**Wheeled classroom robot, built round a Raspberry Pi**

**Who and why**
- Local education authorities buy by tender for schools teaching programming to pupils of 9 to 14.
- Pupils write code that moves something, and should see the electronics at work with the case shut.
- Volume: 5,000 a year, delivered assembled.

**What it does**
- Follows a line of 19 mm black tape.
- Notices obstacles ahead and at both front corners.
- Shows its network address without a monitor.
- Drives at 0.5 m/s or more on the level, and climbs a 1 in 10 ramp.

**Fits**
- Computer: Raspberry Pi Model B, 85.6 x 56 mm, two 2.9 mm holes, 2 x 13 pins at 2.54 mm, 3 W.
- Cells: the AA rechargeables that schools own, 1.2 V and 1.3 Ah, 14.5 x 50.5 mm.
- Storage compartment: 170 long, 160 wide, 120 mm high.

**Limits**
- Mass: 700 g at most, with cells.
- Run time: 1.2 hours at an average draw of 7 W.
- Loads: 50 N from a hand leaning on the roof; a 30 N thumb push when a cell goes in; a fall from a 0.7 m table.
- Indoors, dry, 10 to 35 °C.

**Use and repair**
- Power switch, network and USB reachable with the case shut.
- Pupils change cells without tools.
- The tender asks for single spare parts for five years. A school technician must be able to change a drive with hand tools and no soldering iron.

**Cost**
- Factory cost under £45, without computer and cells.

**Maker**
- A maker of educational electronics with moulding presses, machining centres, lathes, printers, a laser cutter, sheet-metal tools and an assembly line. Outside suppliers cover circuit boards, rubber, castings, springs, motors and fasteners.

---

**What the ramp and the lesson ask of the drive**

At the 700 g limit the robot weighs 6.9 N. A 1 in 10 ramp takes 0.68 N, and rolling at about 3% takes 0.21 N. Two wheels of 33 mm radius then need 0.89 × 0.033 / 2 = 0.015 N m each.

A small brushed 130 motor turns at 10,500 rpm free on 6 V. Through 48:1, on a 7.2 V pack, it gives 0.02 N m at 175 rpm, which is 0.6 m/s on a 66 mm tyre. On 6 V it stalls at 0.08 N m and 1.2 A. At 24:1 the climb would take 0.015 / 0.04 of the stall torque, or about 0.45 A, too close to the 0.5 A fuse that guards each motor; at 96:1 the speed falls below 0.4 m/s. So 48:1 it is.

Four cells hold 4 × 1.2 × 1.3 = 6.2 Wh, or 0.9 h at 7 W. Five give 1.1 h. Six give 9.4 Wh and 1.34 h, so the robot carries six.

**Two wheels and a ball**

Four driven wheels would need four gearmotors and would scrub in every turn. The £45 aim settles it: two drives, steered by their difference in speed, and a bought ball caster 88.7 mm ahead of the axle.

Motors in line with the axle would bring the width to over 150 mm and fill the middle of the robot. Right-angle gearboxes let the motors lie lengthwise, and the tyres span 140 mm.

**Finding room for six cells**

Computer and cells end to end take 85.6 + 57 = 143 mm. The nose with its sensors needs 40 more, which passes 170. Under the main board, the tunnel between the ends of the drives' screws is 28 mm wide and 29 high, and two cells side by side already need 29.

So the cells go on top, where pupils reach them first. The stack is caster, line-sensor board, main board, computer, battery deck, holder. The roof ends at 107 mm. The price is a high centre of mass.

The computer hangs face down, so its pins plug into the main board through a stacking header and no ribbon is needed. Brass pillars of 24 mm leave 2.1 mm between the power switch and the USB block over it.

**The main board is the chassis**

A separate frame would add a large part and a second set of fixings, and the board would still be needed. The cost aim makes the 1.6 mm FR4 board carry everything.

Each gearbox is bolted between two FR4 plates, routed with the boards. The outer plate slides into a notch in the board's edge. The inner one is a T that drops through a plated slot and is soldered there. Its foot stands between two ribs of the tray, so the tray's floor ties the drives together and shares hard side loads with the solder.

**A hand on the roof**

With the hand centred over the cells, the 50 N acts 31 mm ahead of the axle. The caster takes 50 × 31 / 88.7 = 17.5 N and each wheel 16 N, or 18 N with the robot's weight. The tyre's middle lies 17.5 mm outside the shaft's shoulder, so the bending there is 315 N mm. The flatted acetal shaft, 5.4 across and 3.7 over its flats, would see about 32 MPa on its own.

The output shaft is two acetal ends joined by a 2 mm steel pin, because the second gear runs loose between them. The inner bearing takes 18 × 20.3 / 17.4 = 21 N. At 15.7 mm that bends the pin with 330 N mm, or 420 MPa. It must therefore be hardened.

With the hand at the roof's edge beside a wheel, that wheel takes about 43 N. Acetal alone would then see 32 × 43 / 18 = 76 MPa, more than it bears. So the pin is 35 mm long and runs on through the flatted ends, under 0.8 mm of acetal at the flats. Even alone it sees 43 × 17.5 / 0.785 = 960 MPa there, and 420 × 43 / 18 = 1,000 MPa inside the gearbox, which hardened bearing steel bears, as it yields above 1,500. Its knurls sit in the thick journals, so that they don't split the thin walls further out.

A hand behind the axle tips the robot back. The tray's tail lies less than 30 mm from the axle, inside the tyre's 33, and would never land. The tray therefore has a skid, a hoop that reaches 46 mm behind the axle and rides 7 mm over the floor. It lands after 9.5° of tilt, 40 mm behind the axle, when a hand on the roof's rear edge has moved from 22 to 33 mm behind it. The skid takes at most 50 × 33 / 40 = 41 N, which puts about 18 MPa in one runner if that bears it all; polycarbonate yields at about 60. The foot of the ramp rises 4.5 mm under the hoop and leaves 2.5. The runners go on under the tray's floor, which is too limp by itself between the wheel openings.

**Gears on two axes**

An 8-tooth pinion drives a 24-tooth crown gear. Three spur pairs follow: 15 to 30, 15 to 30 and 9 to 36. Each pair has 45 teeth at module 0.5, so all three share two axes, set 11.15 mm apart, 0.1 under the nominal 11.25. PA6 and acetal alternate, so that unlike plastics meet at every mesh.

Complete gearmotors could be bought. Our own moulded housings and gears keep the hole pattern and the spares in our hands for the tender's five years; motors and pins are bought. Dry classrooms allow plain bearings without seals.

**A clear case that pupils open**

Shell and tray are moulded in clear polycarbonate, 1.8 mm thick. Acrylic is as clear but cracks more easily in a fall. Thermoforming has the cheaper tool, but nine windows per shell mean 45,000 trimmed openings a year; slides in a mould form them at once.

Two sprung detents at the nose and one catch at the rear hold the shell. A pupil presses the catch and pulls up. The rear opening runs down to the seam, so nothing hooks under the switch or a plug.

**Seeing the tape, the wall and the pupil**

Two reflective infrared sensors look down, 32 mm apart. With 19 mm tape centred, 3.6 mm of floor shows between the tape and each sensor's body. The caster's 20 mm height sets their board, so the lenses sit about 14 mm up, near the far end of such a sensor's range.

A bought ultrasonic sensor and a third infrared sensor look ahead; two more cover the corners. A four-digit display on the left shows the address a group at a time.

**Wiring, assembly and service**

Motor leads plug in under the main board. The battery leads run down past the computer's right edge. No cable crosses a moving joint.

Boards are soldered first. Gearboxes are closed and bolted between their plates, and only then are the inner plates soldered. Pillars, line board, caster and tray follow from below; display, computer, deck and cells from above; then the shell and wheels.

To change a drive, take off the shell, wheel and tray, unplug the motor and undo two M3 screws, holding the nuts with a ring spanner. The outer plate slides off and the gearbox follows.

**Check against the brief**

- Size: met, 163.2 x 140 x 107 mm with the skid, against 170 x 160 x 120.
- Mass: met by estimate, about 600 g against 700; to be weighed.
- Speed: met by calculation, 0.6 m/s against 0.5. Ramp: met by calculation, 0.015 N m needed against 0.02.
- Run time: 1.34 h on paper against 1.2, which leaves little for aged cells: below 1.17 Ah they miss it and must be replaced. It and the 7 W are to be tested.
- Roof load: the shafts meet it by calculation, with the hand centred over the cells and at the roof's edge beside a wheel; the shell is to be tested. Behind the axle, the robot tips back 9.5° and the skid catches it, by calculation too. The main board may also bow about 0.5 mm, which strains its solder; how much must be worked out before release.
- Thumb push: the deck has feet and a leg for it; to be tested. Fall: to be tested.
- Tape and obstacles: to be tested, the 14 mm reading distance first. The corner sensors reach only about 15 mm, which the robot covers in 0.025 s: they need a longer-ranged type, or the software a slower approach.
- Address: met, one group at a time.
- Computer and cells: met; they fit their holes (2.5 mm studs), header and holder (bays 15 mm apart, 54 long).
- Visible electronics: met. Switch, network and USB: met through the rear opening; the video sockets need the shell off.
- Cells without tools: met. Drive change without soldering: met, if the spare comes with its leads and plug.
- Single spares: met for the moulded parts; bought motors, boards, tyres, sensors and casters need supply agreements.
- Indoor use: met for dry rooms, without seals. At 35 °C it isn't shown; the heat inside the fanless case is to be calculated.
- Cost: not costed, which must be done before tooling. Two drives, the board as chassis and the absence of wheel encoders serve it.
- Volume: moulding suits 5,000 a year; the assembly time isn't worked out yet.

Weak spots that stay open: without encoders, distance is only timed. The one switch also cuts the computer, so pupils must shut it down first; the buyer is still to be asked about both. Even on 6 V the wheels can push 0.16 / 0.033 = 4.8 N, while the nose may lift at about 3.6 N, with the centre of mass estimated 35 mm ahead of the axle and 58 mm up. The software must ramp its starts, which is still to be tested.

design.py (build123d, millimetres) builds the pieces and their assembly, and ends with product, the parts list, where each made piece names the folder of its shop programs. Its other words: bodies: what moves as one, the first standing still; joins: how the copies of a body hold; joints: a tree, each at 0 in the pose drawn; couples: gears, screws, belts and cables; rolls: how it runs on the floor; cables: drawn only; order: each copy with the way it comes from, and how far; show: about six seconds of the product at work; slack: loose by nature, but captive; along: threaded on before the wire is fixed; yearly: how many are made in a year; spec: the ratings, loads, sizes and flows of such a product; drives: what moves each axis. Part 1 of 2:

FILE: design.py
"""Two-wheeled classroom robot round a single-board computer, in a clear case.

The axle lies at x = 0, the nose points to -x, the robot's left is -y.
"""
import math
from functools import cache

from build123d import *


# ---- Stance
tyre_d, tyre_width, track = 66, 26, 114
axle_z = tyre_d / 2
wheel_angle = 10
caster_x, caster_pitch, caster_height, caster_flange, caster_d, ball_d = -88.7, 40, 20, 1.6, 26.6, 15

# ---- Decks, from the floor up
pcb, pitch, pin, pin_grip, pin_hole = 1.6, 2.54, 0.64, 0.62, 1.0
socket_height, header_height = 8.5, 2.5
nylon_length, nylon_flats, pillar_length, spacer_length, pillar_flats = 25, 5.5, 24, 4.2, 5
pillar_thread, pillar_thread_depth, pillar_drill, pillar_drill_depth = 2.5, 8, 2.05, 10
m3_hole, m25_hole, hexagon_chamfer = 3.2, 2.7, 0.3
stud_length, stud_runout, sleeve_d = 6, 1.2, 3.6  # the spacer's two ends
sleeve_thread, sleeve_thread_depth, sleeve_drill, sleeve_drill_depth = 2, 3.7, 1.6, 4.4
line_z = caster_height
main_z = line_z + pcb + nylon_length
main_top = main_z + pcb
computer_z = main_top + pillar_length
deck_z = computer_z + pcb + spacer_length
deck_thickness = 2
holder_z = deck_z + deck_thickness
front_pillars = [(caster_x, side * caster_pitch / 2) for side in (-1, 1)]
rear_pillars = [(14, -11), (14, 11)]

# ---- Shell
wall, case_half, case_rear, case_top, case_draft = 1.8, 42.3, 25, 106.6, 1
rear_r, roof_r, roof_fall = 10, 6, 2.8
nose_x, nose_z, nose_run, nose_fullness = -109, 30, 62, 2.7
face_half, face_crown, cheek_run, cheek_r, crease_r = 23, 1, 24, 30, 10
cheek_shortening, cheek_filling = 2, 6  # toward the roof the cheeks grow shorter and rounder, and so clear the display
bumper_out, bumper_crown, bumper_top, bumper_blend = 4, 3.5, 23.5, 10
section_levels = [17, 19, 21, 23, 25, 27, 29, 31, 34, 37, 41, 46, 52, 58, 64, 70, 76, 82, 87, 91.5, 95.5, 98.7, 101.2, 103.2, 104.7, 105.7, 106.25, 106.52, case_top]
seam_low, seam_high, seam_from, seam_to = 19.5, 35, -100, -44
arch_r, rear_panel_half = 37, 32
eye_z, eye_pitch, eye_d, collar_d, collar_x = 36, 26, 18, 20.4, -110.4
lead_window = (0, 67.3, 24, 9)  # over the servo pins: middle across, middle height, width, height
corner_window = (-93.6, 47.8, 11, 7)
port_left, port_right, port_top, port_r = -12.6, 28, 86, 5  # open to the seam, with finger room at the switch and the sockets
switch_y, switch_z = 0, 51.4
button_x, button_z, button_hole = -47.5, 52.2, 4  # the button is pressed with a pen
bumper_notch = (12, 17.4, 24.2)  # width, bottom, top
front_window_y, front_window_width, catch_window_height = 12.2, 8.6, 2.7
barb, barb_height, barb_play = 0.8, 3, 0.1
front_catch_y, front_catch_z, front_catch_width, front_return = 10.6, 21, 4, 50  # a detent: it holds some 14 N, and lets go when the shell is pulled
nose_arm_root, nose_arm_thickness, nose_slits = 23.2, 1.4, ((14, 1.8), (23.2, 1))  # each slit: how far out it runs, and its width
rear_catch_y, rear_catch_z, rear_catch_width, rear_arm_root, arm_slit, arm_thickness = -20, 38.5, 8, 19, 1.6, 1.25
stop_z, stop_gap, stop_foot, stop_thickness = 34, 1.85, 8, 1.3  # behind the rear catch
key_x, key_width, key_flank, key_height, key_play, key_lean = -42, 4.2, 1.6, 3.4, 0.1, (3, 14)  # the rear flank leans so that the shell can tip about its nose
window_draft, shut_off = 1, 3.1

# ---- Tray
tray_z, tray_r, tray_draft, tray_gap, lip, ledge = 15.8, 2.4, 0.6, 0.2, 2, 1.5
tray_nose_shift, lip_lead = 0.4, 1
tray_cutout = [(-33.5, 40), (-32.5, 27), (-29.5, 18.4)]
boss_d, boss_bore, boss_floor, tray_hole = 9.6, 6.4, 1.5, 3.4
caster_peg, caster_peg_d = (7.9, 17.1), 2  # from the caster's axis
jaw_length, jaw_thickness, jaw_top, jaw_play, jaw_lead = 12, 1.3, 21.3, 0.12, 0.6  # round the feet of the inner motor plates
skid_end, skid_half, skid_z, skid_top, skid_wall, skid_r, skid_root = 46, 34.4, 7, 13, 2.4, 8, -42  # high enough to clear the foot of a 1 in 10 ramp

# ---- Wheel
rim_r, seat_r, well_r, rim_wall, flange_width, ledge_z = 26, 24.6, 22.1, 1.4, 1.3, 8.6
spokes, spoke_top, spoke_tip, spoke_root_r, spoke_fillet = 5, 11.3, 6, 10.6, 3
dish_d, dish_depth, cap_d, hub_d, hub_out, rib = 18, 2.2, 9.6, 10, 4.5, 1.4
tyre_wall, tyre_crown, shoulder_r, tyre_stretch = 2.4, 0.5, 3, 0.55
tread_blocks, groove_width, groove_depth, groove_slant, ring_grooves = 30, 1.1, 0.8, 35, (-2.4, 2.4)
notches, notch_width, notch_step, hook_z, hook_length = 3, 0.7, 2.6, 4.6, 3.4

# ---- Gearmotor: X as the robot's, Z outward along the axle, origin on the output axis
gearbox_y = 28
box_front, box_rear, box_half, box_depth, box_r, box_wall, box_floor, box_draft = -25.8, 11.2, 11.3, 9.4, 4, 1.25, 1.4, 0.6
neck_end, neck_flat, bulkhead = -37, 8.8, 1.6
mount_x, mount_pitch, mount_hole = -20.6, 17.5, 3.1
box_screw_x, box_screw_y, box_screw_seat = -22.7, 4.7, 7.6
dowel_x, dowel_y, dowel_d = 8.2, 8.3, 1.6
peg_d, peg_height, lug_x, lug_width, lug_height = 4, 2, -31.5, 4, 0.8
journal_d, journal_play, shoulder_z, shaft_d, shaft_flats, shaft_end, shaft_press = 6.8, 0.2, 11.5, 5.4, 3.7, 18.6, 0.02
crush_rib_d, crush_rib_bite = 0.7, 0.1
gear_pin_d, gear_bore, pin_press, middle_pin_length, output_pin_length = 2, 2.15, 0.02, 18, 35
shaft_core_d, pin_seat, pin_socket_d, pin_room = 1.36, 10.5, 2.05, 0.6
knurl_d, knurl_start, knurl_length, knurl_ridges = 2.12, 6.1, 4.2, 10  # the knurls grip in the journals, not in the thin flatted ends
module, pressure_angle, backlash = 0.5, 20, 0.1
pinion_teeth, crown_teeth, small_teeth, large_teeth, last_teeth, output_teeth = 8, 24, 15, 30, 9, 36  # 48:1
pinion_shift, small_shift, last_shift = 0.3, 0.2, 0.4
centre_closing = 0.1  # under load the gears part again by their bearings' play
middle_x = centre_closing - module * (small_teeth + large_teeth) / 2
crown_z, second_z, third_z, output_z, end_play = -4.2, -1.2, 3.1, 5.3, 0.15  # undersides of the gears
inner_z = box_depth - box_floor
motor_d, motor_flats, motor_length, can_length, can_wall = 20, 15, 25, 20, 0.6  # 130 motor
motor_nose_d, motor_tail_d, motor_shaft_out, pinion_length = 6, 10, 9.5, 4
motor_tab = (6, -9.5, -22.5)
strap_thickness, strap_width, strap_eye_width, strap_ring_d, strap_end, strap_slack = 0.9, 8.4, 11, 15.5, -29, 0.15

# ---- Motor plates
plate_bottom, plate_top, plate_r = 21.4, 52, 1.5
plate_foot = 19.2  # the inner plate's end, down between the tray's jaws
outer_plate_x, outer_neck_x = (-28.3, -5.3), (-25, -8.6)
inner_stem, inner_head = 11, 17
plate_slot, plate_play, plate_relief, corner_relief = 1.85, 0.1, 0.8, 0.6
slot_end = plate_slot / 2 - math.sqrt(plate_slot ** 2 - pcb ** 2) / 2 + plate_play  # from a board's square edge to the tip of the slot's round end
inner_plate_y = gearbox_y - box_depth - pcb / 2

# ---- Boards and what stands on them
main_nose, main_rear, main_half = -102, 20, 39
corner_sensor, corner_aim = (-87.3, 30.7), 35
sensor_size, sensor_leg_x, sensor_leg = (10.2, 5.8, 6), 2.75, 0.5  # TCRT5000
sensor_peg_y, sensor_peg_hole, sensor_index = 1.9, 2.5, (4.65, 2.45)  # TCRT5000: the index pin stands at the receiver's end
line_nose, line_rear, line_half, line_sensor = -109.6, -63.5, 25, (-103, 16)
link_x = -67
sonar_x, sonar_size, sonar_can_d, sonar_can_length, sonar_pin_x = -92.2, (45, 20), 16, 12, -88.4  # HC-SR04
servo_headers = [(-97.5, 6), (-94.5, 6), (-94.5, -9)]
motor_plugs, battery_plug, plug_pitch = [(-68, -15), (-68, 15)], (2, 32.5), 2.5  # JST XH
button_y, button_travel, stem_d, stem_length = -34.8, 0.25, 3.5, 3.2
button_pitch, frame_pitch, frame_behind, frame_hole = 4.5, 7, 2.5, 1.3  # right-angle 6 x 6 tactile switch (SKHH, PTS645V): contacts and frame legs
button_front, button_depth, frame_back, frame_sheet = 2.6, 4, 4, 0.3  # its face lies ahead of the contacts, its frame's cheeks end behind them
switch_x, switch_size, switch_pitch, switch_hole, switch_travel, knob = 15.5, (6.6, 12.7, 6.4), 4.7, 1.6, 2.4, 3.8  # SS-12D06
computer_x, computer_size = -77.6, (85.6, 56)  # Raspberry Pi Model B, revision 2
computer_holes = [(25.5, 10), (80.6, -15.5)]
brass_pillars = [(computer_x + u, y) for u, y in computer_holes]
gpio_u, gpio_y, gpio_pins = 17.5, -24.5, 13
gpio_x = computer_x + gpio_u
video_u, video_z, audio_u, audio_z, usb_y, card_y = 44.6, -8, 63.9, -6.7, -2.4, 2
display_x, display_y, display_z, display_socket_y = -70, -29.8, 58.8, -29.1
display_half, display_top_half, display_foot_half, display_foot, display_shoulder, display_height = 19.2, 12.5, 8.5, 5.8, 17, 29.6
display_pins_v, chip_v, digits_v, digits_size, digits_pitch, digits_rows = 2.4, 11.2, 22.4, (24, 10, 4.2), 2.2, 9.4
chip_rows = 7.62  # DIP-28

# ---- Battery holder, 6 x AA
holder_x, holder_size, holder_wall, holder_floor = -31, (92, 57, 14), 1.5, 1.6
cell_d, cell_length, cell_pitch, eyelet_head = 14.3, 50.3, 15, 0.6
cell_z = holder_floor + cell_d / 2
bays = [(k - 2.5) * cell_pitch for k in range(6)]
holder_inner = holder_size[1] / 2 - holder_wall
holder_seam, holder_lip = 4.8, 0.6
holder_screws = [(u * 2 * cell_pitch, v * 20) for u in (-1, 1) for v in (-1, 1)]  # in the ridges between the cells
holder_pegs, holder_peg_d = [(0, -12), (0, 12)], 2.4
fuse_size = (16, 5, 1.2)
contact_fitted, contact_bite = 2 * holder_inner - cell_length - eyelet_head, 0.2

UP = (Align.CENTER, Align.CENTER, Align.MIN)
DOWN = (Align.CENTER, Align.CENTER, Align.MAX)


def slope(degrees):
    return math.tan(math.radians(degrees))


def polar(r, degrees):
    return r * math.cos(math.radians(degrees)), r * math.sin(math.radians(degrees))


def row(count, step=pitch):
    return [(k - (count - 1) / 2) * step for k in range(count)]


def grid(count, rows=1, step=pitch, gap=pitch):
    return [(x, y) for x in row(count, step) for y in row(rows, gap)]


def post(x, y, d, z0, z1, draft=box_draft):
    """A round boss or core pin that is d across at z0 and narrows toward z1."""
    small = d / 2 - abs(z1 - z0) * slope(draft)
    with BuildPart() as part:
        with BuildSketch(Plane.XZ):
            Polygon((0, z0), (d / 2, z0), (small, z1), (0, z1), align=None)
        revolve(axis=Axis.Z)
    return Pos(x, y) * part.part


def turned(profile):
    """A solid of revolution about Z from its (r, z) corners."""
    with BuildPart() as part:
        with BuildSketch(Plane.XZ):
            Polygon(*profile, align=None)
        revolve(axis=Axis.Z)
    return part.part


# ======================================================================== Case
def plan(middle, crease, cheek, half, rear, inset, r=cheek_r):
    """The case from above: a crowned face, two round cheeks, straight sides and a flat back."""
    face = face_half - inset / 5
    with BuildSketch() as outline:
        with BuildLine():
            ThreePointArc((crease, face), (middle, 0), (crease, -face))
            RadiusArc((crease, -face), (cheek, -half), inset - r)
            Polyline((cheek, -half), (rear, -half), (rear, half), (cheek, half))
            RadiusArc((cheek, half), (crease, face), inset - r)
        make_face()
        fillet(outline.vertices().sort_by(Axis.X)[-2:], rear_r - inset)
        fillet([v for v in outline.vertices() if v.X < cheek + 0.01], crease_r - inset)
    return outline.sketch.face()


@cache
def hood(inset):
    """The solid under the shell's skin, or under a surface that lies inset inside it."""
    top, crown_x, r = case_top - inset, nose_x + nose_run, roof_r - inset
    sections = []
    for level in section_levels:
        up = max(level - nose_z, 0) / (case_top - nose_z)
        z = level - inset * up
        lean = (z - seam_low) * slope(case_draft)
        sweep_back = (nose_run - inset) * (1 - (1 - (0.999 * up) ** nose_fullness) ** (1 / nose_fullness))
        crease = nose_x + inset + lean + sweep_back
        t = min(max((z + 0.6 * inset - bumper_top) / bumper_blend, 0), 1)
        flare = (1 - t) ** 3 * (1 + 3 * t)
        roll = r - math.sqrt(r * r - max(0.995 * (z - top + r), 0) ** 2)
        outline = plan(crease - face_crown - flare * (bumper_out + bumper_crown), crease - flare * bumper_out, crease + cheek_run - cheek_shortening * up - 0.9 * inset - roll,
                       case_half - inset - lean - roll, case_rear - inset - lean - roll, inset + roll, cheek_r - cheek_filling * up)
        sections.append(Plane((crown_x, 0, z)).rotated((0, roof_fall * up, 0)) * Pos(-crown_x, 0) * outline)
    with BuildPart() as part:
        loft(sections)
    return part.part


@cache
def under_seam(lift=0.0, reach=90):
    """All that lies under the S-shaped seam of the case, raised by lift."""
    low, high = seam_low + lift, seam_high + lift
    turn = ((seam_from + seam_to) / 2, (low + high) / 2)
    with BuildPart() as part:
        with BuildSketch(Plane.XZ):
            with BuildLine():
                TangentArc((seam_from, low), turn, tangent=(1, 0))
                TangentArc((seam_to, high), turn, tangent=(-1, 0))
                Polyline((seam_to, high), (2 * reach, high), (2 * reach, -reach), (-2 * reach, -reach), (-2 * reach, low), (seam_from, low))
            make_face()
        extrude(amount=reach, both=True)
    return part.part


def window(plane, u, z, width, height, r=0.8, depth=16, draft=window_draft):
    """An opening that starts inside the wall and widens outward; round if r is None."""
    grow = 2 * depth * slope(draft)
    with BuildPart() as part:
        for offset, more in ((0, 0), (depth, grow)):
            with BuildSketch(plane.offset(offset)):
                with Locations((u, z)):
                    if r is None:
                        Circle((width + more) / 2)
                    else:
                        RectangleRounded(width + more, height + more, r + more / 2)
        loft()
    return part.part


def front_windows():
    def plane(x):
        return Plane((x, 0, 0), x_dir=(0, -1, 0), z_dir=(-1, 0, 0))

    eyes = [window(plane(-103), y, eye_z, eye_d, eye_d, None) for y in row(2, eye_pitch)]
    catches = [window(plane(-109), y, front_catch_z + catch_window_height / 2, front_window_width, catch_window_height, 0.4, 12) for y in row(2, 2 * front_window_y)]
    return [*eyes, *catches, window(plane(-98), *lead_window)]


def rear_windows():
    return [window(Plane.YZ.offset(case_rear - 5), rear_catch_y, rear_catch_z + catch_window_height / 2, rear_catch_width + 1, catch_window_height, 0.4, 10)]


def side_windows(side):
    plane = Plane((0, 30 * side, 0), x_dir=(-side, 0, 0), z_dir=(0, side, 0))
    x, *rest = corner_window
    button = [window(plane, button_x, button_z, button_hole, button_hole, None)] if side < 0 else []
    return [window(plane, -side * x, *rest), *button]


def collars():
    """The raised rings round the sonar's eyes."""
    with BuildPart() as part:
        for y in row(2, eye_pitch):
            with Locations(Location((collar_x, y, eye_z), (0, 90, 0))):
                Cone(collar_d / 2, collar_d / 2 + 1.2, 4, align=UP)
    return part.part


def bumper_opening(z0, z1):
    """The front sensor's notch: it ends at z0 and widens toward z1."""
    width, more = bumper_notch[0] / 2, abs(z1 - z0) * slope(3)
    with BuildPart() as part:
        with BuildSketch(Plane.YZ.offset(-125)):
            Polygon((-width, z0), (width, z0), (width + more, z1), (-width - more, z1), align=None)
        extrude(amount=17, dir=(1, 0, 0))
    return part.part


def port_opening():
    """Over the switch and the computer's sockets; with no sill, nothing hooks under them as the shell is lifted."""
    def corners(z):
        lean = (z - seam_high) * slope(shut_off)
        return (port_left + lean, z), (port_right - lean, z)

    with BuildPart() as part:
        with BuildSketch(Plane.YZ.offset(case_rear - 6)) as outline:
            Polygon(*corners(seam_high - 2), *reversed(corners(port_top)), align=None)
            fillet(outline.vertices().group_by(Axis.Y)[-1], port_r)
        extrude(amount=30)
    return part.part


def key_flanks(z, play=0.0):
    """The front and the rear flank of a key at the height z over the seam."""
    half = key_width / 2 + play
    return (key_x - half + z * slope(key_lean[0]), seam_high + z), (key_x + half - z * slope(key_lean[1]), seam_high + z)


def key_notches():
    with BuildPart() as part:
        with BuildSketch(Plane.XZ.offset(case_half - 4)):
            Polygon(*key_flanks(-2, key_play), *reversed(key_flanks(key_height + 0.3, key_play)), align=None)
        extrude(amount=25)
        mirror(about=Plane.XZ)
    return part.solids()


def shell_notches():
    """Wheel arches, the rear opening, the notches for the tray's keys and the sensor's notch, all open toward the seam."""
    drop = 10
    with BuildPart() as part:
        with BuildSketch(Plane.XZ.offset(rear_panel_half)):
            with Locations((0, axle_z)):
                Circle(arch_r)
        extrude(amount=30)
        with BuildSketch(Plane.YZ):
            Polygon((-rear_panel_half - 2.6, axle_z + arch_r), (-rear_panel_half - 2.6 + (arch_r + drop) * slope(shut_off), axle_z - drop), (-25, axle_z - drop), (-25, axle_z + arch_r), align=None)
        extrude(amount=2 * arch_r, both=True, mode=Mode.SUBTRACT)
        mirror(about=Plane.XZ)
    return [*part.solids(), port_opening(), *key_notches(), bumper_opening(bumper_notch[2], 15)]


def shell_windows():
    return [*front_windows(), *rear_windows(), *side_windows(-1), *side_windows(1)]


def make_shell():
    with BuildPart() as part:
        add(hood(0))
        add(collars())
        add(hood(wall), mode=Mode.SUBTRACT)
        add(under_seam(), mode=Mode.SUBTRACT)
        add([*shell_notches(), *shell_windows()], mode=Mode.SUBTRACT)
    return part.part


tray_rim_z = seam_high + lip
tray_inset = wall + tray_gap + (tray_rim_z - seam_low) * slope(case_draft)


def tray_plan(z, inset):
    inset += (tray_rim_z - z) * slope(tray_draft)
    crease = nose_x + inset - tray_nose_shift
    return Pos(0, 0, z) * plan(crease - face_crown - bumper_out - bumper_crown, crease - bumper_out, crease + cheek_run - 0.9 * inset, case_half - inset, case_rear - inset, inset)


@cache
def basin(inset, floor_z, r=0.0):
    """The solid inside the tray's outline, inset from the shell's, from floor_z to well over the rim."""
    with BuildPart() as part:
        loft([tray_plan(floor_z, inset), tray_plan(tray_rim_z + 8, inset)], ruled=True)
        if r:
            fillet(part.faces().sort_by(Axis.Z)[0].edges(), r)
    return part.part


def tray_room():
    return basin(tray_inset + wall, tray_z + wall, tray_r - wall)


def tray_seats():
    """Where the tray is screwed on: x, y and the height of the boss."""
    return [(x, y, caster_height - caster_flange) for x, y in front_pillars] + [(x, y, line_z + pcb) for x, y in rear_pillars]


def tray_back(z):
    """The outer face of the rear wall."""
    return case_rear - tray_inset - (tray_rim_z - z) * slope(tray_draft)


def rear_arm_cuts():
    """The slits and the recess that make the rear catch a spring."""
    with BuildPart() as part:
        with BuildSketch(Plane.YZ.offset(case_rear - 5.5)):
            y, lean = -rear_catch_width / 2 - 0.75, (50 - rear_arm_root) * slope(shut_off)
            Polygon((y, rear_arm_root), (y + lean, 50), (y - arm_slit - lean, 50), (y - arm_slit, rear_arm_root), align=None)
        extrude(amount=10, dir=(1, 0, 0))
        mirror(about=Plane.XZ)
        with BuildSketch(Plane.XZ):
            inside, blend = tray_back(rear_arm_root) - wall - 0.5, rear_arm_root + 1.3
            Polygon((inside, rear_arm_root + 0.1), (tray_back(blend) - arm_thickness, blend), (tray_back(50) - arm_thickness, 50), (inside, 50), align=None)
        extrude(amount=rear_catch_width / 2 + arm_slit, both=True)
    return Pos(0, rear_catch_y) * part.part


def tray_nose():
    """The centre's x and the radius of the tray's crowned nose, at the height of its catches."""
    sag, inset = face_crown + bumper_crown, tray_inset + (tray_rim_z - front_catch_z) * slope(tray_draft)
    r = ((face_half - inset / 5) ** 2 + sag ** 2) / (2 * sag)
    return nose_x + inset - tray_nose_shift - bumper_out - sag + r, r


def nose_arm_cuts():
    """Slits through the floor free the nose wall on each side of the sensor, as two springs that carry the front barbs."""
    centre, r = tray_nose()
    low, high, end = tray_z - 0.2, front_catch_z + 5, bumper_notch[0] / 2
    back = lambda z: r - nose_arm_thickness - (front_catch_z - z) * slope(tray_draft)
    start = math.degrees(math.asin((end - 1) / r))
    with BuildPart() as part:
        for y, width in nose_slits:
            with BuildSketch(Plane((centre, 0, 0), x_dir=polar(1, 180 + start), z_dir=polar(1, 90 + start))):
                Polygon((back(low) - width, low), (back(low), low), (back(high), high), (back(low) - width - 0.3, high), align=None)
            revolve(axis=Axis((centre, 0, 0), (0, 0, 1)), revolution_arc=math.degrees(math.asin(y / r)) - start)
        add(window(Plane.XY.offset(low), centre - r, 0.7 - end, 6, 1.2, 0.3, 3, shut_off))
        mirror(about=Plane.XZ)
    return part.solids()


def tray_cutouts():
    """The wheel openings in the side walls, the cuts round the three catches, and the sensor's notch."""
    with BuildPart() as part:
        with BuildSketch(Plane.XZ.offset(rear_panel_half - 4)):
            Polygon(*tray_cutout, (40, tray_cutout[-1][1]), (40, 50), (tray_cutout[0][0] - 1, 50), align=None)
        extrude(amount=20, dir=(0, -1, 0))
        with BuildSketch(Plane.YZ):
            Polygon((-rear_panel_half, 10), (-rear_panel_half + 45 * slope(shut_off), 55), (-25, 55), (-25, 10), align=None)
        extrude(amount=50, both=True, mode=Mode.SUBTRACT)
        mirror(about=Plane.XZ)
    return [*part.solids(), rear_arm_cuts(), *nose_arm_cuts(), bumper_opening(bumper_notch[1], 30)]


def catch_places():
    """Each catch: its frame on the tray's outer face at the sill of the shell's window, X pointing out; its width, its arm's thickness, and how far its barb's underside rises."""
    centre, r = tray_nose()
    angle, rise = math.degrees(math.asin(front_catch_y / r)), barb / slope(front_return)
    front = [(Pos(centre, 0, front_catch_z) * Rot(0, 0, 180 + a) * Pos(r, 0), front_catch_width, nose_arm_thickness, rise) for a in (-angle, angle)]
    return front + [(Pos(case_rear - tray_inset, rear_catch_y, rear_catch_z), rear_catch_width - 1, arm_thickness, 0)]


def tray_catches():
    """Tabs with a barb, whose ramp runs across the whole top."""
    out = tray_gap + barb
    with BuildPart() as part:
        for place, width, thickness, rise in catch_places():
            tip = barb_play + rise
            with BuildSketch(Plane(place * Plane.XZ.location)):
                Polygon((-wall - 0.5, -3), (-0.1, -3), (-0.1, tip - rise * (out + 0.1) / barb), (out, tip), (out - 0.02, tip + 0.25), (0.3 - thickness, barb_height), (-wall - 0.5, barb_height), align=None)
            extrude(amount=width / 2, both=True)
    return part.part


def tray_keys():
    """A gabled lug on each side wall stands in a notch of the shell's edge, and holds the shell fore and aft."""
    front, rear = key_flanks(key_flank)
    ridge, top = (front[0] + rear[0]) / 2, seam_high + key_height
    inner, outer = case_half - tray_inset - wall + 0.2, case_half - 0.5
    with BuildPart() as part:
        with BuildSketch(Plane.XZ.offset(inner)):
            Polygon(*key_flanks(-0.5), rear, (ridge + 0.25, top), (ridge - 0.25, top), front, align=None)
        extrude(amount=outer - inner)
        with BuildSketch(Plane.YZ):
            Polygon((-outer, seam_high - 1), (-inner + 0.01, seam_high - 1), (-inner - 0.1, top + 1), (-outer + 0.2, top + 1), align=None)
        extrude(amount=-2 * key_x, both=True, mode=Mode.INTERSECT)
        mirror(about=Plane.XZ)
    return part.solids()


def tray_jaws():
    """Two pairs of ribs take the feet of the inner motor plates: the floor then ties the two drives together, and spares the main board."""
    floor, gap = tray_z + wall - 0.2, pcb / 2 + jaw_play
    lean = (jaw_top - floor) * slope(tray_draft)
    section = [(gap - lean, floor), (gap + jaw_thickness, floor), (gap + jaw_thickness - lean, jaw_top), (gap + jaw_lead, jaw_top), (gap, jaw_top - jaw_lead)]
    with BuildPart() as part:
        for way, drop in ((1, 0), (-1, 0.7)):  # the inner rib ends under the nut
            with BuildSketch(Plane.YZ.offset(mount_x)):
                Polygon(*[(inner_plate_y + way * y, max(z - drop, floor)) for y, z in section[::way]], align=None)
            extrude(amount=jaw_length / 2, both=True)
        with BuildSketch(Plane.XZ):
            Polygon(*[(mount_x + side * (jaw_length / 2 - more), z) for side, more, z in ((-1, 0, floor), (1, 0, floor), (1, 0.4, jaw_top), (-1, 0.4, jaw_top))], align=None)
        extrude(amount=case_half, both=True, mode=Mode.INTERSECT)
        mirror(about=Plane.XZ)
    return part.solids()


def caster_pegs():
    """The caster drops into the tray with its cup through the hole and its ears against these."""
    r, top = caster_peg_d / 2, caster_height - 0.3
    peg = turned([(0, tray_z + 1), (r + 0.03, tray_z + 1), (r, top - 0.4), (r - 0.4, top), (0, top)])
    return [Pos(caster_x + caster_peg[0], y) * peg for y in row(2, 2 * caster_peg[1])]


def tray_ledge():
    """The bead that the shell's edge stands on; it is left out along the nose's springs and under the rear barb."""
    with BuildPart() as part:
        add(basin(0.3, tray_z))
        add(under_seam(), mode=Mode.INTERSECT)
        add(under_seam(-ledge), mode=Mode.SUBTRACT)
        with Locations((case_rear - tray_inset, rear_catch_y, seam_high)):
            Box(8, rear_catch_width + 3.5, 16, mode=Mode.SUBTRACT)
        with Locations((nose_x, 0, seam_low)):
            Box(30, 2 * nose_arm_root, 10, mode=Mode.SUBTRACT)
    return part.part


def tray_bosses():
    return [post(x, y, boss_d + 0.2, tray_z + 1, top, 1) for x, y, top in tray_seats()]


def catch_stop():
    """A gusset that stops the rear catch's arm soon after it lets go, however hard it is pressed."""
    face, foot = tray_back(stop_z) - arm_thickness - stop_gap, tray_z + wall - 0.2
    lean = (stop_z - foot) * slope(tray_draft)
    with BuildPart() as part:
        for z, length, more in ((foot, stop_foot, lean), (stop_z, 3, 0)):
            with BuildSketch(Plane.XY.offset(z)):
                with Locations((face + more, rear_catch_y)):
                    Rectangle(length, stop_thickness + 2 * more, align=(Align.MAX, Align.CENTER))
        loft()
    return part.part


def tray_holes():
    """Screw seats, the caster's hole and the line sensors' windows, all widening downward."""
    low = tray_z - 1
    holes = [post(caster_x, 0, caster_d + 1, low, tray_z + wall, shut_off)]
    for x, y, top in tray_seats():
        holes += [post(x, y, boss_bore + 0.2, low, top - boss_floor, 1), post(x, y, tray_hole + 0.1, top - boss_floor - 1, top, 1)]
    plane = Plane((0, 0, tray_z + wall + 1.2), x_dir=(1, 0, 0), z_dir=(0, 0, -1))
    return holes + [window(plane, line_sensor[0], y, sensor_size[0] + 0.7, sensor_size[1] + 0.7, 0.5, 4, shut_off) for y in row(2, 2 * line_sensor[1])]


def tray_outside():
    """The lip over the seam is chamfered all round, and guides the shell's edge."""
    with BuildPart() as part:
        add(basin(tray_inset, tray_z, tray_r))
        add(under_seam(lip), mode=Mode.INTERSECT)
        rim = [edge for face in part.faces() if face.center().Z > seam_low and face.normal_at().Z > 0.5 for edge in face.edges()]
        chamfer([edge for edge in rim if abs((edge @ 0.5).Y) > 1 or not seam_from - 1 < (edge @ 0.5).X < seam_to + 1], lip_lead)
        add([tray_ledge(), tray_catches()])
    return part.part


def tray_skid():
    """A hoop on which the robot lands when a hand tips it back over its axle; its runners go on under the floor and stiffen it between the wheels."""
    front, top = skid_root - 2 * skid_r, tray_cutout[-1][1] - 0.1
    middle, length = (front + skid_end) / 2, skid_end - front
    above = Plane((0, 0, top + 1), x_dir=(1, 0, 0), z_dir=(0, 0, -1))
    with BuildPart() as part:
        add(window(Plane.XY.offset(skid_z), middle, 0, length, 2 * skid_half, skid_r, top - skid_z, tray_draft))
        add(window(above, middle, 0, length - 2 * skid_wall, 2 * (skid_half - skid_wall), skid_r - skid_wall, top + 2 - skid_z, tray_draft), mode=Mode.SUBTRACT)
        with BuildSketch(Plane.XZ):
            Polygon((skid_root, top + 1), (skid_root, tray_z + 1), (skid_root + 11, skid_z - 1), (skid_end - 2.3, skid_z - 1), (skid_end + 1, skid_z + 2.3),
                    (skid_end + 1, skid_top), (skid_end - 4, skid_top), (20, top + 1), align=None)
        extrude(amount=case_half, both=True, mode=Mode.INTERSECT)
    return part.part


def make_tray():
    with BuildPart() as part:
        add([tray_outside(), tray_skid()])
        add([tray_room(), *tray_cutouts()], mode=Mode.SUBTRACT)
        add([*tray_bosses(), catch_stop(), *tray_keys(), *tray_jaws(), *caster_pegs()])
        add(tray_holes(), mode=Mode.SUBTRACT)
    return part.part


# ======================================================================== Wheel
def flatted(d, flats):
    with BuildSketch() as section:
        Circle(d / 2)
        Rectangle(flats, d, mode=Mode.INTERSECT)
    return section.sketch


def rim_outside():
    """Half of the barrel's outside, from the face to the middle: flange, bead seat and well."""
    face = tyre_width / 2
    return [(rim_r - 0.4, face), (rim_r, face - 0.4), (rim_r, face - flange_width + 0.1), (seat_r, face - flange_width), (seat_r, ledge_z - rim_wall + 0.2), (well_r, ledge_z - rim_wall)]


def rim_inside():
    face = tyre_width / 2
    return [(seat_r - 0.7, face), (seat_r - 1.1, face - 0.5), (seat_r - rim_wall, ledge_z)]


def star():
    """Five spokes that taper toward the rim, with round roots."""
    tip_r = seat_r - 0.9
    corners, half = [], math.degrees(spoke_tip / 2 / tip_r)
    for k in range(spokes):
        a = 90 + k * 360 / spokes
        corners += [polar(tip_r, a - half), polar(tip_r, a + half), polar(spoke_root_r, a + 180 / spokes)]
    with BuildSketch() as outline:
        Polygon(*corners, align=None)
        fillet([v for v in outline.vertices() if math.hypot(v.X, v.Y) < spoke_root_r + 1], spoke_fillet)
    return outline.sketch


def rim_face():
    """Spokes with the dished centre, its cap and five dummy wheel nuts."""
    floor = spoke_top - dish_depth
    with BuildPart() as part:
        extrude(Pos(0, 0, ledge_z) * star(), spoke_top - ledge_z, taper=6)
        add(post(0, 0, dish_d, spoke_top, floor, 35), mode=Mode.SUBTRACT)
        add(turned([(0, floor), (cap_d / 2, floor), (cap_d / 2 - 0.2, spoke_top - 0.7), (cap_d / 2 - 0.9, spoke_top - 0.2), (0, spoke_top)]))
        add([post(*polar(6.2, 90 + k * 360 / spokes), 1.6, floor, floor + 0.9, 10) for k in range(spokes)])
    return part.part


def rim_back():
    """The hub, with a rib behind each spoke."""
    end = -tyre_width / 2 - hub_out
    with BuildPart() as part:
        add(post(0, 0, hub_d + 0.4, ledge_z, end))
        add(post(0, 0, dish_d, ledge_z, ledge_z - 1.4, 35))
        for k in range(spokes):
            with BuildSketch(Plane.XZ.rotated((0, 0, k * 360 / spokes)).offset(-well_r + 0.6)):
                Polygon((-rib / 2 - 0.1, ledge_z), (rib / 2 + 0.1, ledge_z), (rib / 2 - 0.1, 0), (-rib / 2 + 0.1, 0), align=None)
            extrude(amount=well_r - 0.6 - hub_d / 2 + 0.5, dir=(*polar(1, k * 360 / spokes - 90), 0))
    return part.part


def rim_socket():
    """Takes the 5.4 mm gearmotor shaft with its two flats, on four crush ribs; a core hole runs on behind it."""
    end, depth = -tyre_width / 2 - hub_out, shaft_end - shoulder_z + 0.4
    with BuildPart() as part:
        extrude(Pos(0, 0, end) * flatted(shaft_d - shaft_press, shaft_flats - shaft_press), depth, taper=box_draft)
        for x, y in grid(2, 2, shaft_flats + crush_rib_d - 2 * crush_rib_bite, 2):
            with BuildSketch(Plane.XY.offset(end + 0.3)):
                with Locations((x * 1.1, y)):
                    Circle(crush_rib_d / 2)
            for z in (1, depth):
                with BuildSketch(Plane.XY.offset(end + z)):
                    with Locations((x - math.copysign(z * slope(box_draft), x), y)):
                        Circle(crush_rib_d / 2)
            loft(ruled=True, mode=Mode.SUBTRACT)
        add(post(0, 0, 3.3, end + depth, ledge_z))
    return part.part


def make_rim():
    outside, inside = rim_outside(), rim_inside()
    with BuildPart() as part:
        add(turned(outside + [(r, -z) for r, z in reversed(outside)] + [(r, -z) for r, z in inside] + [(well_r - rim_wall + 0.15, -ledge_z), (well_r - rim_wall - 0.15, ledge_z)] + inside[::-1]))
        add([rim_face(), rim_back()])
        add(rim_socket(), mode=Mode.SUBTRACT)
    return part.part


def tyre_section(inset):
    """The tyre's cross-section, crowned, down to the axis."""
    r, half = tyre_d / 2 - inset, tyre_width / 2 - inset
    with BuildSketch(Plane.XZ) as section:
        with BuildLine():
            ThreePointArc((r - tyre_crown, -half), (r, 0), (r - tyre_crown, half))
            Polyline((r - tyre_crown, half), (0, half), (0, -half), (r - tyre_crown, -half))
        make_face()
        fillet(section.vertices().group_by(Axis.X)[-1], max(shoulder_r - inset, 1))
    return section.sketch


@cache
def tyre_outside():
    """The treaded outside as a full disc: two ring grooves, slanted grooves that end in a hook, and groups of notches on the shoulders."""
    r, half = tyre_d / 2, tyre_width / 2
    with BuildPart() as grooves:
        for side in (-1, 1):
            with PolarLocations(r - groove_depth + 0.8, tread_blocks, start_angle=3 * side):
                with Locations(Location((0, 0, side * 7), (side * groove_slant, 0, 0))):
                    Box(2, groove_width, 7.4)
            with PolarLocations(r - groove_depth + 1.1, tread_blocks, start_angle=3 * side + 5.6):
                with Locations((0, 0, side * hook_z)):
                    Box(2, hook_length, notch_width)
            for turn in row(notches, notch_step):
                with PolarLocations(r - 1, tread_blocks, start_angle=3 * side + 2.5 + turn):
                    with Locations(Location((0, 0, side * (half - 0.9)), (0, -side * 45, 0))):
                        Box(2, notch_width, 6)
    with BuildPart() as part:
        revolve(tyre_section(0), Axis.Z)
        for z in ring_grooves:
            add(turned([(r - groove_depth, z - groove_width / 2), (r + 1, z - groove_width / 2 - 0.2), (r + 1, z + groove_width / 2 + 0.2), (r - groove_depth, z + groove_width / 2)]), mode=Mode.SUBTRACT)
        add(grooves.part, mode=Mode.SUBTRACT)
    return part.part


def tyre_room():
    """The hollow inside, and the step of the beads that sit behind the rim's flanges."""
    half, bead = tyre_width / 2, tyre_width / 2 - flange_width
    step = [(rim_r, half + 1), (rim_r - tyre_stretch, half - 0.4), (rim_r - tyre_stretch, bead + 0.1), (seat_r - tyre_stretch, bead)]
    with BuildPart() as part:
        revolve(tyre_section(tyre_wall), Axis.Z)
        add(turned([(0, half + 1), *step, *[(r, -z) for r, z in reversed(step)], (0, -half - 1)]))
    return part.part


def make_tyre():
    with BuildPart() as part:
        add(tyre_outside())
        add(tyre_room(), mode=Mode.SUBTRACT)
    return part.part


# ======================================================================== Gearbox
def spur(teeth, shift, tooth_on_x=True):
    """An involute wheel; the backlash is shared between it and its mate."""
    r, alpha = module * teeth / 2, math.radians(pressure_angle)
    base, tip, root = r * math.cos(alpha), r + module * (1 + shift - max(shift, 0) / 2), r - module * (1.4 - shift)

    def half_angle(radius):
        a = math.acos(min(base / radius, 1))
        thickness = module * (math.pi / 2 + 2 * shift * math.tan(alpha)) - backlash / 2
        return math.degrees(thickness / (2 * r) + math.tan(alpha) - alpha - math.tan(a) + a)

    start = max(base, root)
    flank = [(radius, half_angle(radius)) for radius in (start, (start + tip) / 2, tip)]
    edges = []
    for k in range(teeth):
        a, step = (k + (0 if tooth_on_x else 0.5)) * 360 / teeth, 360 / teeth
        for side in (-1, 1):
            edges.append(Edge.make_three_point_arc(*[polar(radius, a + side * half) for radius, half in flank]))
            if root < base:
                edges.append(Edge.make_line(polar(root, a + side * flank[0][1]), polar(base, a + side * flank[0][1])))
        edges.append(Edge.make_line(polar(tip, a - flank[2][1]), polar(tip, a + flank[2][1])))
        edges.append(Edge.make_line(polar(root, a + flank[0][1]), polar(root, a + step - flank[0][1])))
    return Face(Wire(edges))


def wheel_of(teeth, shift, z0, z1, tooth_on_x=True):
    with BuildPart() as part:
        extrude(Pos(0, 0, z0) * spur(teeth, shift, tooth_on_x), z1 - z0, dir=(0, 0, 1))
    return part.part


def bore(d, z0, z1):
    """A plain bore with a lead-in at its lower mouth."""
    return turned([(0, z0), (d / 2 + 0.3, z0), (d / 2, z0 + 0.3), (d / 2, z1), (0, z1)])


crown_root = -module * (pinion_teeth / 2 + pinion_shift + 1)
crown_tip = crown_root + 2 * module
second_step, third_step, thrust = second_z + 2, third_z + 1.8, 0.3


def make_crown_gear():
    """Face teeth for the motor's pinion, and the first spur pinion."""
    inner, outer = module * crown_teeth / 2 - 0.3, module * crown_teeth / 2 + 0.9
    with BuildPart() as tooth:
        for x, root, tip in ((inner, 0.86, 0.34), (outer, 1.24, 0.22)):
            with BuildSketch(Plane.YZ.offset(x)):
                Polygon((-root / 2, crown_root), (root / 2, crown_root), (tip / 2, crown_tip), (-tip / 2, crown_tip), align=None)
        loft()
    with BuildPart() as part:
        with Locations((0, 0, crown_z)):
            Cylinder(outer + 0.1, crown_root - crown_z, align=UP)
        with PolarLocations(0, crown_teeth, start_angle=180 / crown_teeth):
            add(tooth.part)
        add(wheel_of(small_teeth, small_shift, crown_root, second_step + 0.2))
        add(post(0, 0, 4.2, second_step, third_z - end_play, 1))
        add(bore(gear_bore, crown_z, third_z), mode=Mode.SUBTRACT)
    return part.part


def make_second_gear():
    """Runs loose on the output pin."""
    with BuildPart() as part:
        add(wheel_of(large_teeth, -small_shift, second_z, second_step, False))
        add(wheel_of(small_teeth, small_shift, second_step, output_z - end_play))
        add(bore(gear_bore, second_z, output_z), mode=Mode.SUBTRACT)
    return part.part


def make_third_gear():
    with BuildPart() as part:
        add(wheel_of(large_teeth, -small_shift, third_z, third_step))
        add(wheel_of(last_teeth, last_shift, third_step, inner_z - end_play))
        add(bore(gear_bore, third_z, inner_z), mode=Mode.SUBTRACT)
    return part.part


def shaft_stub():
    """Thrust collar, journal and the flatted end of the 5.4 mm shaft."""
    with BuildPart() as part:
        add(turned([(0, inner_z - 1), (4.2, inner_z - 1), (4.2, inner_z - end_play), (journal_d / 2, inner_z - end_play), (journal_d / 2 - 0.035, shoulder_z - 0.3), (journal_d / 2 - 0.3, shoulder_z), (0, shoulder_z)]))
        extrude(Pos(0, 0, shoulder_z) * flatted(shaft_d, shaft_flats), shaft_end - shoulder_z, taper=box_draft)
        chamfer(part.faces().sort_by(Axis.Z)[-1].edges(), 0.3)
    return part.part


def shaft_bore(z0):
    """Grips the steel pin, which stops on the step to a narrower core hole."""
    r, stop = (gear_pin_d - pin_press) / 2, output_pin_length / 2
    clear = r + 0.2
    mouth = clear + (stop - pin_seat - z0) * slope(box_draft)
    return turned([(0, z0), (mouth, z0), (clear, stop - pin_seat - 0.3), (r, stop - pin_seat), (r, stop), (0.75, stop), (shaft_core_d / 2, shaft_end), (0, shaft_end)])


def make_output_gear():
    with BuildPart() as part:
        add(wheel_of(output_teeth, -last_shift, output_z, inner_z - end_play - thrust, False))
        add(shaft_stub())
        add(shaft_bore(output_z), mode=Mode.SUBTRACT)
    return part.part


def make_shaft_end():
    """The inboard end of the output shaft; its sleeve carries the second gear's end thrust."""
    start = -second_z + end_play
    with BuildPart() as part:
        add(shaft_stub())
        add(post(0, 0, 4.6, inner_z - 1, start, 1))
        add(shaft_bore(start), mode=Mode.SUBTRACT)
    return part.part


def neck_section(d, flats, x0, x1):
    with BuildPart() as part:
        extrude(Plane.YZ.offset(x0) * Rot(0, 0, 90) * flatted(d, flats), x1 - x0)
    return part.part


def box_outline(inset, front):
    with BuildSketch() as outline:
        with Locations((front, 0)):
            Rectangle(box_rear - inset - front, 2 * (box_half - inset), align=(Align.MIN, Align.CENTER))
        fillet(outline.vertices().group_by(Axis.X)[-1], box_r - inset)
    return outline.sketch


def box_outside():
    """One half of the housing as a solid, from the parting at z = 0 upward: case, neck, strap lug and rear tab."""
    with BuildPart() as part:
        extrude(box_outline(0, box_front), box_depth, taper=box_draft)
        chamfer(part.faces().sort_by(Axis.Z)[-1].edges(), 0.3)
        add(neck_section(2 * box_half - 0.2, 2 * neck_flat, neck_end, box_front + 0.5))
        with BuildSketch(Plane.XZ):
            Polygon((neck_end, 0), (neck_end + 0.3, box_depth), (neck_end - 1, box_depth), (neck_end - 1, 0), align=None)
        extrude(amount=box_half, both=True, mode=Mode.SUBTRACT)
        with BuildSketch(Plane.XZ):
            Polygon((lug_x - 2.4, neck_flat), (lug_x, neck_flat), (lug_x, neck_flat + lug_height), (lug_x - 0.9, neck_flat + lug_height), align=None)
        extrude(amount=lug_width / 2, both=True)
        with Locations((box_rear + 2, 0)):
            Box(6, 5, 1.25, align=UP)
        split(bisect_by=Plane.XY)
    return part.part


def mount_holes():
    return [(mount_x, y) for y in row(2, mount_pitch)]


def box_screws():
    return [(box_screw_x, y) for y in row(2, 2 * box_screw_y)]


def dowels():
    return [(dowel_x, y) for y in row(2, 2 * dowel_y)]


def box_room():
    """The gear chamber between its corner blocks, the motor's pocket and the seat of its nose."""
    front = box_front + bulkhead
    with BuildSketch() as chamber:
        add(box_outline(box_wall, front))
        block = [(front - 1, 2.7), (-20.7, 2.7), (-20.3, 5.8), (-18, 7.2), (-18, box_half), (front - 1, box_half)]
        Polygon(*block, align=None, mode=Mode.SUBTRACT)
        Polygon(*[(x, -y) for x, y in reversed(block)], align=None, mode=Mode.SUBTRACT)
        corner = [(dowel_x - 2.6, box_half), (dowel_x - 2.6, dowel_y + 0.6), (dowel_x + 0.6, dowel_y - 2.6), (box_rear, dowel_y - 2.6), (box_rear, box_half)]
        Polygon(*corner, align=None, mode=Mode.SUBTRACT)
        Polygon(*[(x, -y) for x, y in reversed(corner)], align=None, mode=Mode.SUBTRACT)
    with BuildPart() as part:
        extrude(chamber.sketch, inner_z, taper=box_draft)
        add(neck_section(motor_d + 0.2, motor_flats + 0.2, neck_end - 1, box_front))
        with BuildSketch(Plane.XZ):
            Polygon((box_front, 0), (box_front - 0.1, box_depth), (box_front + 1, box_depth), (box_front + 1, 0), align=None)
        extrude(amount=box_half, both=True, mode=Mode.SUBTRACT)
        with Locations(Location((box_front - 1, 0, 0), (0, 90, 0))):
            Cylinder(motor_nose_d / 2 + 0.05, bulkhead + 1.1, align=UP)
        split(bisect_by=Plane.XY)
    return part.part


def box_through():
    """The shaft's bearing, the mounting holes and the tab's hole."""
    bearing = journal_d / 2 + journal_play / 2
    return [turned([(0, inner_z), (bearing + 0.3, inner_z), (bearing, inner_z + 0.3), (bearing, box_depth), (0, box_depth)]), post(box_rear + 2.7, 0, 2.1, 0, 1.25, 1),
            *[post(x, y, mount_hole + 0.2, 0, box_depth) for x, y in mount_holes()]]


def cover_counterbores():
    return [post(x, y, 4.1, box_depth, box_screw_seat, 1) for x, y in box_screws()]


def cover_outside():
    with BuildPart() as part:
        add(box_outside())
        add(post(middle_x, 0, peg_d, box_depth, box_depth + peg_height, 1))
        add(cover_counterbores(), mode=Mode.SUBTRACT)
    return part.part


def cover_hollows():
    """The chamber, the holes for screws and dowels, and the gear pin's seat in the peg."""
    return [box_room(), *box_through(), *[post(x, y, 2.3, 0, box_screw_seat) for x, y in box_screws()], *[post(x, y, dowel_d + 0.2, 0, box_depth - 1.2) for x, y in dowels()],
            Pos(middle_x, 0) * bore(pin_socket_d, inner_z, middle_pin_length - inner_z + pin_room)]


def make_gearbox_cover():
    with BuildPart() as part:
        add(cover_outside())
        add(cover_hollows(), mode=Mode.SUBTRACT)
    return part.part


def base_outside():
    """Cored from outside behind its dowels."""
    with BuildPart() as part:
        add(box_outside())
        add([post(x, y, 1.9, box_depth, 2, 1) for x, y in dowels()], mode=Mode.SUBTRACT)
    return part.part


def base_dowels():
    return [post(x, y, dowel_d, 0, -1.8, 2) for x, y in dowels()]


def base_hollows():
    """The chamber round the gear pin's boss, and the screws' pilot holes."""
    boss_top = -crown_z + end_play
    with BuildPart() as chamber:
        add(box_room())
        add(post(middle_x, 0, 4.8, inner_z, boss_top, 1), mode=Mode.SUBTRACT)
        add(Pos(middle_x, 0) * bore(pin_socket_d, boss_top, inner_z))
    return [chamber.part, *box_through(), *[post(x, y, 1.68, 0, inner_z) for x, y in box_screws()]]


def make_gearbox_base():
    with BuildPart() as part:
        add([base_outside(), *base_dowels()])
        add(base_hollows(), mode=Mode.SUBTRACT)
    return part.part


def strap_profile(inset, past=0):
    """The strap's U seen from above, solid to the axis; Z runs from the motor's end toward the lugs."""
    length, half = strap_end - box_front + motor_length + past, neck_flat + 0.1 + strap_thickness - inset
    with BuildSketch(Plane.XZ) as section:
        Polygon((-half + 0.25, inset - strap_thickness), (half - 0.25, inset - strap_thickness), (half, length), (-half, length), align=None)
        fillet(section.vertices().group_by(Axis.Y)[0], 2 - inset)
    return section.sketch


def strap_windows():
    start = lug_x - box_front + motor_length + strap_slack
    return [window(Plane((side * (neck_flat - 0.5), 0, 0), x_dir=(0, side, 0), z_dir=(side, 0, 0)), 0, start - 1.8, lug_width + 1, 3.6, 0.4, 4) for side in (-1, 1)]


def strap_taper():
    """The strap from the side: it widens toward its eyes."""
    length = strap_end - box_front + motor_length
    with BuildPart() as part:
        with BuildSketch(Plane.YZ):
            Polygon((strap_width / 2, -2), (strap_eye_width / 2, length), (-strap_eye_width / 2, length), (-strap_width / 2, -2), align=None)
        extrude(amount=12, both=True)
    return part.part


def make_motor_strap():
    with BuildPart() as part:
        extrude(strap_profile(0), strap_eye_width, both=True)
        extrude(strap_profile(strap_thickness, 0.01), strap_eye_width, both=True, mode=Mode.SUBTRACT)
        add(strap_taper(), mode=Mode.INTERSECT)
        Cylinder(strap_ring_d / 2, strap_thickness, align=DOWN)
        Cylinder(motor_tail_d / 2 + 0.1, strap_thickness, align=DOWN, mode=Mode.SUBTRACT)
        add(strap_windows(), mode=Mode.SUBTRACT)
    return part.part


# ======================================================================== 130 motor: shaft along Z, front face at z = 0
def motor_section(inset, z):
    return Pos(0, 0, z) * Rot(0, 0, 90) * flatted(motor_d - 2 * inset, motor_flats - 2 * inset)


def make_motor_can():
    with BuildPart() as part:
        extrude(motor_section(0, -can_length), can_length)
        fillet(part.faces().sort_by(Axis.Z)[-1].edges(), 0.8)
        extrude(motor_section(can_wall, -can_length), can_length - can_wall, mode=Mode.SUBTRACT)
        Cylinder(motor_nose_d / 2, bulkhead, align=UP)
        Cylinder(1.02, 6, mode=Mode.SUBTRACT)
    return part.part


def make_motor_magnet():
    with BuildPart() as part:
        with BuildSketch(Plane.XY.offset(-17)):
            Circle(motor_d / 2 - can_wall)
            Circle(6.9, mode=Mode.SUBTRACT)
            Polygon((0, 0), polar(14, -42), polar(14, 42), align=None, mode=Mode.INTERSECT)
        extrude(amount=13)
    return part.part


def make_motor_brush():
    """A bronze leaf on the commutator that ends outside as a solder tab."""
    x, y, z = motor_tab
    with BuildPart() as part:
        with BuildSketch(Plane.XY.offset(z - 1)):
            Polygon((1.8, 1.5), (1.8, -4), (x - 0.15, -5), (x - 0.15, y), (x + 0.15, y), (x + 0.15, -4.8), (2.1, -3.8), (2.1, 1.5), align=None)
        extrude(amount=2, dir=(0, 0, 1))
    return part.part


def brush_places():
    return [Location(), Pos(0, 0, 2 * motor_tab[2]) * Rot(0, 180, 0)]


def make_motor_end_cap():
    with BuildPart() as part:
        extrude(motor_section(0, -motor_length), motor_length - can_length)
        fillet(part.faces().sort_by(Axis.Z)[0].edges(), 1.2)
        with Locations((0, 0, -motor_length)):
            Cylinder(motor_tail_d / 2, 2, align=DOWN)
        extrude(motor_section(1.5, 1.2 - motor_length), 5, mode=Mode.SUBTRACT)
        Cylinder(1.02, 30, align=DOWN, mode=Mode.SUBTRACT)
        add([place * make_motor_brush() for place in brush_places()], mode=Mode.SUBTRACT)
    return part.part


def make_motor_rotor():
    """Shaft, commutator, thrust collar and a three-pole core."""
    with BuildPart() as part:
        with BuildSketch(Plane.XY.offset(-15)):
            Circle(6.5)
            Circle(5.6, mode=Mode.SUBTRACT)
            with PolarLocations(6, 3, start_angle=60):
                Rectangle(2, 2, mode=Mode.SUBTRACT)
            with PolarLocations(3, 3):
                Rectangle(5.6, 1.6)
            Circle(2)
        extrude(amount=9)
        add(turned([(0, -27.6), (1, -27.6), (1, 1.35 - motor_length), (1.8, 1.35 - motor_length), (1.8, -18.5), (1, -18.5), (1, -2.5), (1.6, -2.5), (1.6, -can_wall - end_play),
                    (1, -can_wall - end_play), (1, motor_shaft_out), (0, motor_shaft_out)]))
    return part.part


def make_motor_winding():
    with BuildPart() as part:
        with BuildSketch(Plane.YZ.offset(2.1)):
            with Locations((0, -10.5)):
                RectangleRounded(5.2, 13, 2)
                Rectangle(1.6, 9, mode=Mode.SUBTRACT)
        extrude(amount=2.8)
    return part.part


def make_motor_pinion():
    with BuildPart() as part:
        add(wheel_of(pinion_teeth, pinion_shift, motor_shaft_out - pinion_length, motor_shaft_out))
        Cylinder(0.98, 2 * motor_shaft_out, mode=Mode.SUBTRACT)
    return part.part


# ======================================================================== Boards
def board(outline, holes):
    """A bare board; holes are (x, y, d)."""
    with BuildPart() as part:
        with BuildSketch():
            add(outline)
            for x, y, d in holes:
                with Locations((x, y)):
                    Circle(d / 2, mode=Mode.SUBTRACT)
        extrude(amount=pcb)
    return part.part


def rounded(corners):
    """An outline from (x, y, radius) corners."""
    with BuildSketch() as outline:
        Polygon(*[c[:2] for c in corners], align=None)
        for x, y, r in corners:
            if r:
                fillet(outline.vertices().sort_by_distance((x, y, 0))[0], r)
    return outline.sketch

def both_sides(half):
    return half + [(x, -y, r) for x, y, r in reversed(half)]


def spots(place, points):
    return [tuple((place * Pos(x, y)).position)[:2] for x, y in points]


def corner_frame(side):
    """At the bottom of a corner sensor's notch; X runs along the edge, Y into the board."""
    return Pos(corner_sensor[0], side * corner_sensor[1]) * Rot(0, 0, -corner_aim if side < 0 else 180 + corner_aim)


def main_outline():
    notch, plate_y = sensor_size[0] / 2 + 0.7, gearbox_y + box_depth - plate_relief
    front, rear = outer_neck_x[0] - slot_end, outer_neck_x[1] + slot_end
    mouth_front, root_front, root_rear, mouth_rear = spots(corner_frame(1), [(notch, -5), (notch, 0), (-notch, 0), (-notch, -6)])
    half = [(main_nose, 25.5, 3), (*mouth_front, 1), (*root_front, 0.6), (*root_rear, 0.6), (mouth_rear[0], main_half, 1), (front, main_half, 0.3), (front, plate_y, plate_relief),
            (rear, plate_y, plate_relief), (rear, main_half, 0.3), (main_rear - 14, main_half, 3), (main_rear, main_half - 12, 3)]
    return rounded(both_sides(half))


def main_slots():
    """Plated slots, in which the inner motor plates are soldered: x, y, length and width."""
    return [(mount_x, y, inner_stem + 2 * slot_end, plate_slot) for y in row(2, 2 * inner_plate_y)]


def main_pins():
    """The through-hole pins of each part that stands on the main board."""
    across = lambda x, y, count, step=pitch: [(x, y + v) for v in row(count, step)]
    return {"computer": [(gpio_x + u, gpio_y + v) for u, v in grid(gpio_pins, 2)], "display": [(display_x + u, display_socket_y) for u in row(6)],
            "link": across(link_x, 0, 6), "sonar": across(sonar_pin_x, 0, 4), "battery": [(battery_plug[0] + u, battery_plug[1]) for u in row(2, plug_pitch)],
            "left": across(*motor_plugs[0], 2, plug_pitch), "right": across(*motor_plugs[1], 2, plug_pitch),
            "button": [(button_x + u, button_y) for u in row(2, button_pitch)], "frame": [(button_x + u, button_y + frame_behind) for u in row(2, frame_pitch)],
            "switch": across(switch_x, switch_y, 3, switch_pitch),
            **{f"servo{k}": across(x, y, 3) for k, (x, y) in enumerate(servo_headers)}}


def main_screw_holes():
    return [(x, y, m3_hole) for x, y in front_pillars + rear_pillars] + [(x, y, m25_hole) for x, y in brass_pillars]


def make_main_board():
    with BuildSketch() as outline:
        add(main_outline())
        for x, y, length, width in main_slots():
            with Locations((x, y)):
                SlotOverall(length, width, mode=Mode.SUBTRACT)
    sizes = {"switch": switch_hole, "frame": frame_hole}
    return board(outline.sketch, [*main_screw_holes(), (*deck_leg, leg_hole), *[(x, y, sizes.get(name, pin_hole)) for name, pins in main_pins().items() for x, y in pins]])


def line_outline():
    return rounded(both_sides([(line_nose, 19.6, 1.5), (-101, line_half, 4), (-82, line_half, 4), (line_rear, 10, 2)]))


def sensor_legs():
    """TCRT5000, seen from its lenses and in the order of its pins: anode, cathode, emitter, collector."""
    return [(u * sensor_leg_x, v * pitch / 2) for u, v in ((-1, -1), (-1, 1), (1, 1), (1, -1))]


def floor_sensor(side):
    return Pos(line_sensor[0], side * line_sensor[1], line_z) * Rot(180, 0, 0)


def sensor_seats():
    """The unplated holes for the floor sensors' two snap pegs and their index pin."""
    holes = [(0, -sensor_peg_y, sensor_peg_hole), (0, sensor_peg_y, sensor_peg_hole), (*sensor_index, pin_hole)]
    return [(*spots(floor_sensor(side), [(u, v)])[0], d) for side in (-1, 1) for u, v, d in holes]


def line_pins():
    return {"left": spots(floor_sensor(-1), sensor_legs()), "right": spots(floor_sensor(1), sensor_legs()), "link": main_pins()["link"]}


def make_line_board():
    return board(line_outline(), [(x, y, m3_hole) for x, y in front_pillars] + sensor_seats() + [(x, y, pin_hole) for pins in line_pins().values() for x, y in pins])


def display_outline():
    half = [(display_foot_half, 0, 2), (display_foot_half, display_foot, 0.8), (display_half, display_foot, 2), (display_half, display_shoulder, 4), (display_top_half + 1, display_height, 3)]
    return rounded(half + [(-x, y, r) for x, y, r in reversed(half)])


def display_pins():
    return {"foot": [(u, display_pins_v) for u in row(6)], "chip": [(u, chip_v + v) for u, v in grid(14, 2, pitch, chip_rows)]}


def digits_lands():
    """The digits are surface-mounted, so that no pin stands out toward the battery holder's eyelet"""
    return grid(6, 2, digits_pitch, digits_rows)


def make_display_board():
    return board(display_outline(), [(x, y, pin_hole if name == "foot" else 0.8) for name, pins in display_pins().items() for x, y in pins])


def outer_plate_outline():
    """Slides sideways into the main board's edge, which its slots hold up and down and fore and aft; it comes off with the two screws. Y is the height over the axle."""
    (x0, x1), slot_y = outer_plate_x, main_z + plate_slot / 2 - axle_z
    with BuildSketch() as outline:
        add(rounded([(x, z - axle_z, plate_r) for x, z in ((x0, plate_bottom), (x1, plate_bottom), (x1, plate_top), (x0, plate_top))]))
        with Locations((outer_neck_x[0] - 4, slot_y), (outer_neck_x[1] + 4, slot_y)):
            SlotOverall(8, plate_slot, mode=Mode.SUBTRACT)
    return outline.sketch


def outer_plate_holes():
    return [(middle_x, 0, peg_d + 0.3), *[(x, y, m3_hole) for x, y in mount_holes()]]


def make_outer_motor_plate():
    return board(outer_plate_outline(), outer_plate_holes())


def inner_plate_outline():
    """A T that drops through the main board, relieved under its arms."""
    half = [(inner_stem / 2, plate_foot, plate_r), (inner_stem / 2, main_top, 0), (inner_head / 2, main_top, 0), (inner_head / 2, plate_top, plate_r)]
    with BuildSketch() as outline:
        add(rounded([(mount_x + u, z - axle_z, r) for u, z, r in half + [(-u, z, r) for u, z, r in reversed(half)]]))
        with Locations(*[(mount_x + u, main_top - axle_z) for u in row(2, inner_stem + 2 * corner_relief)]):
            Circle(corner_relief, mode=Mode.SUBTRACT)
    return outline.sketch


def inner_plate_holes():
    return [(x, y, m3_hole) for x, y in mount_holes()]
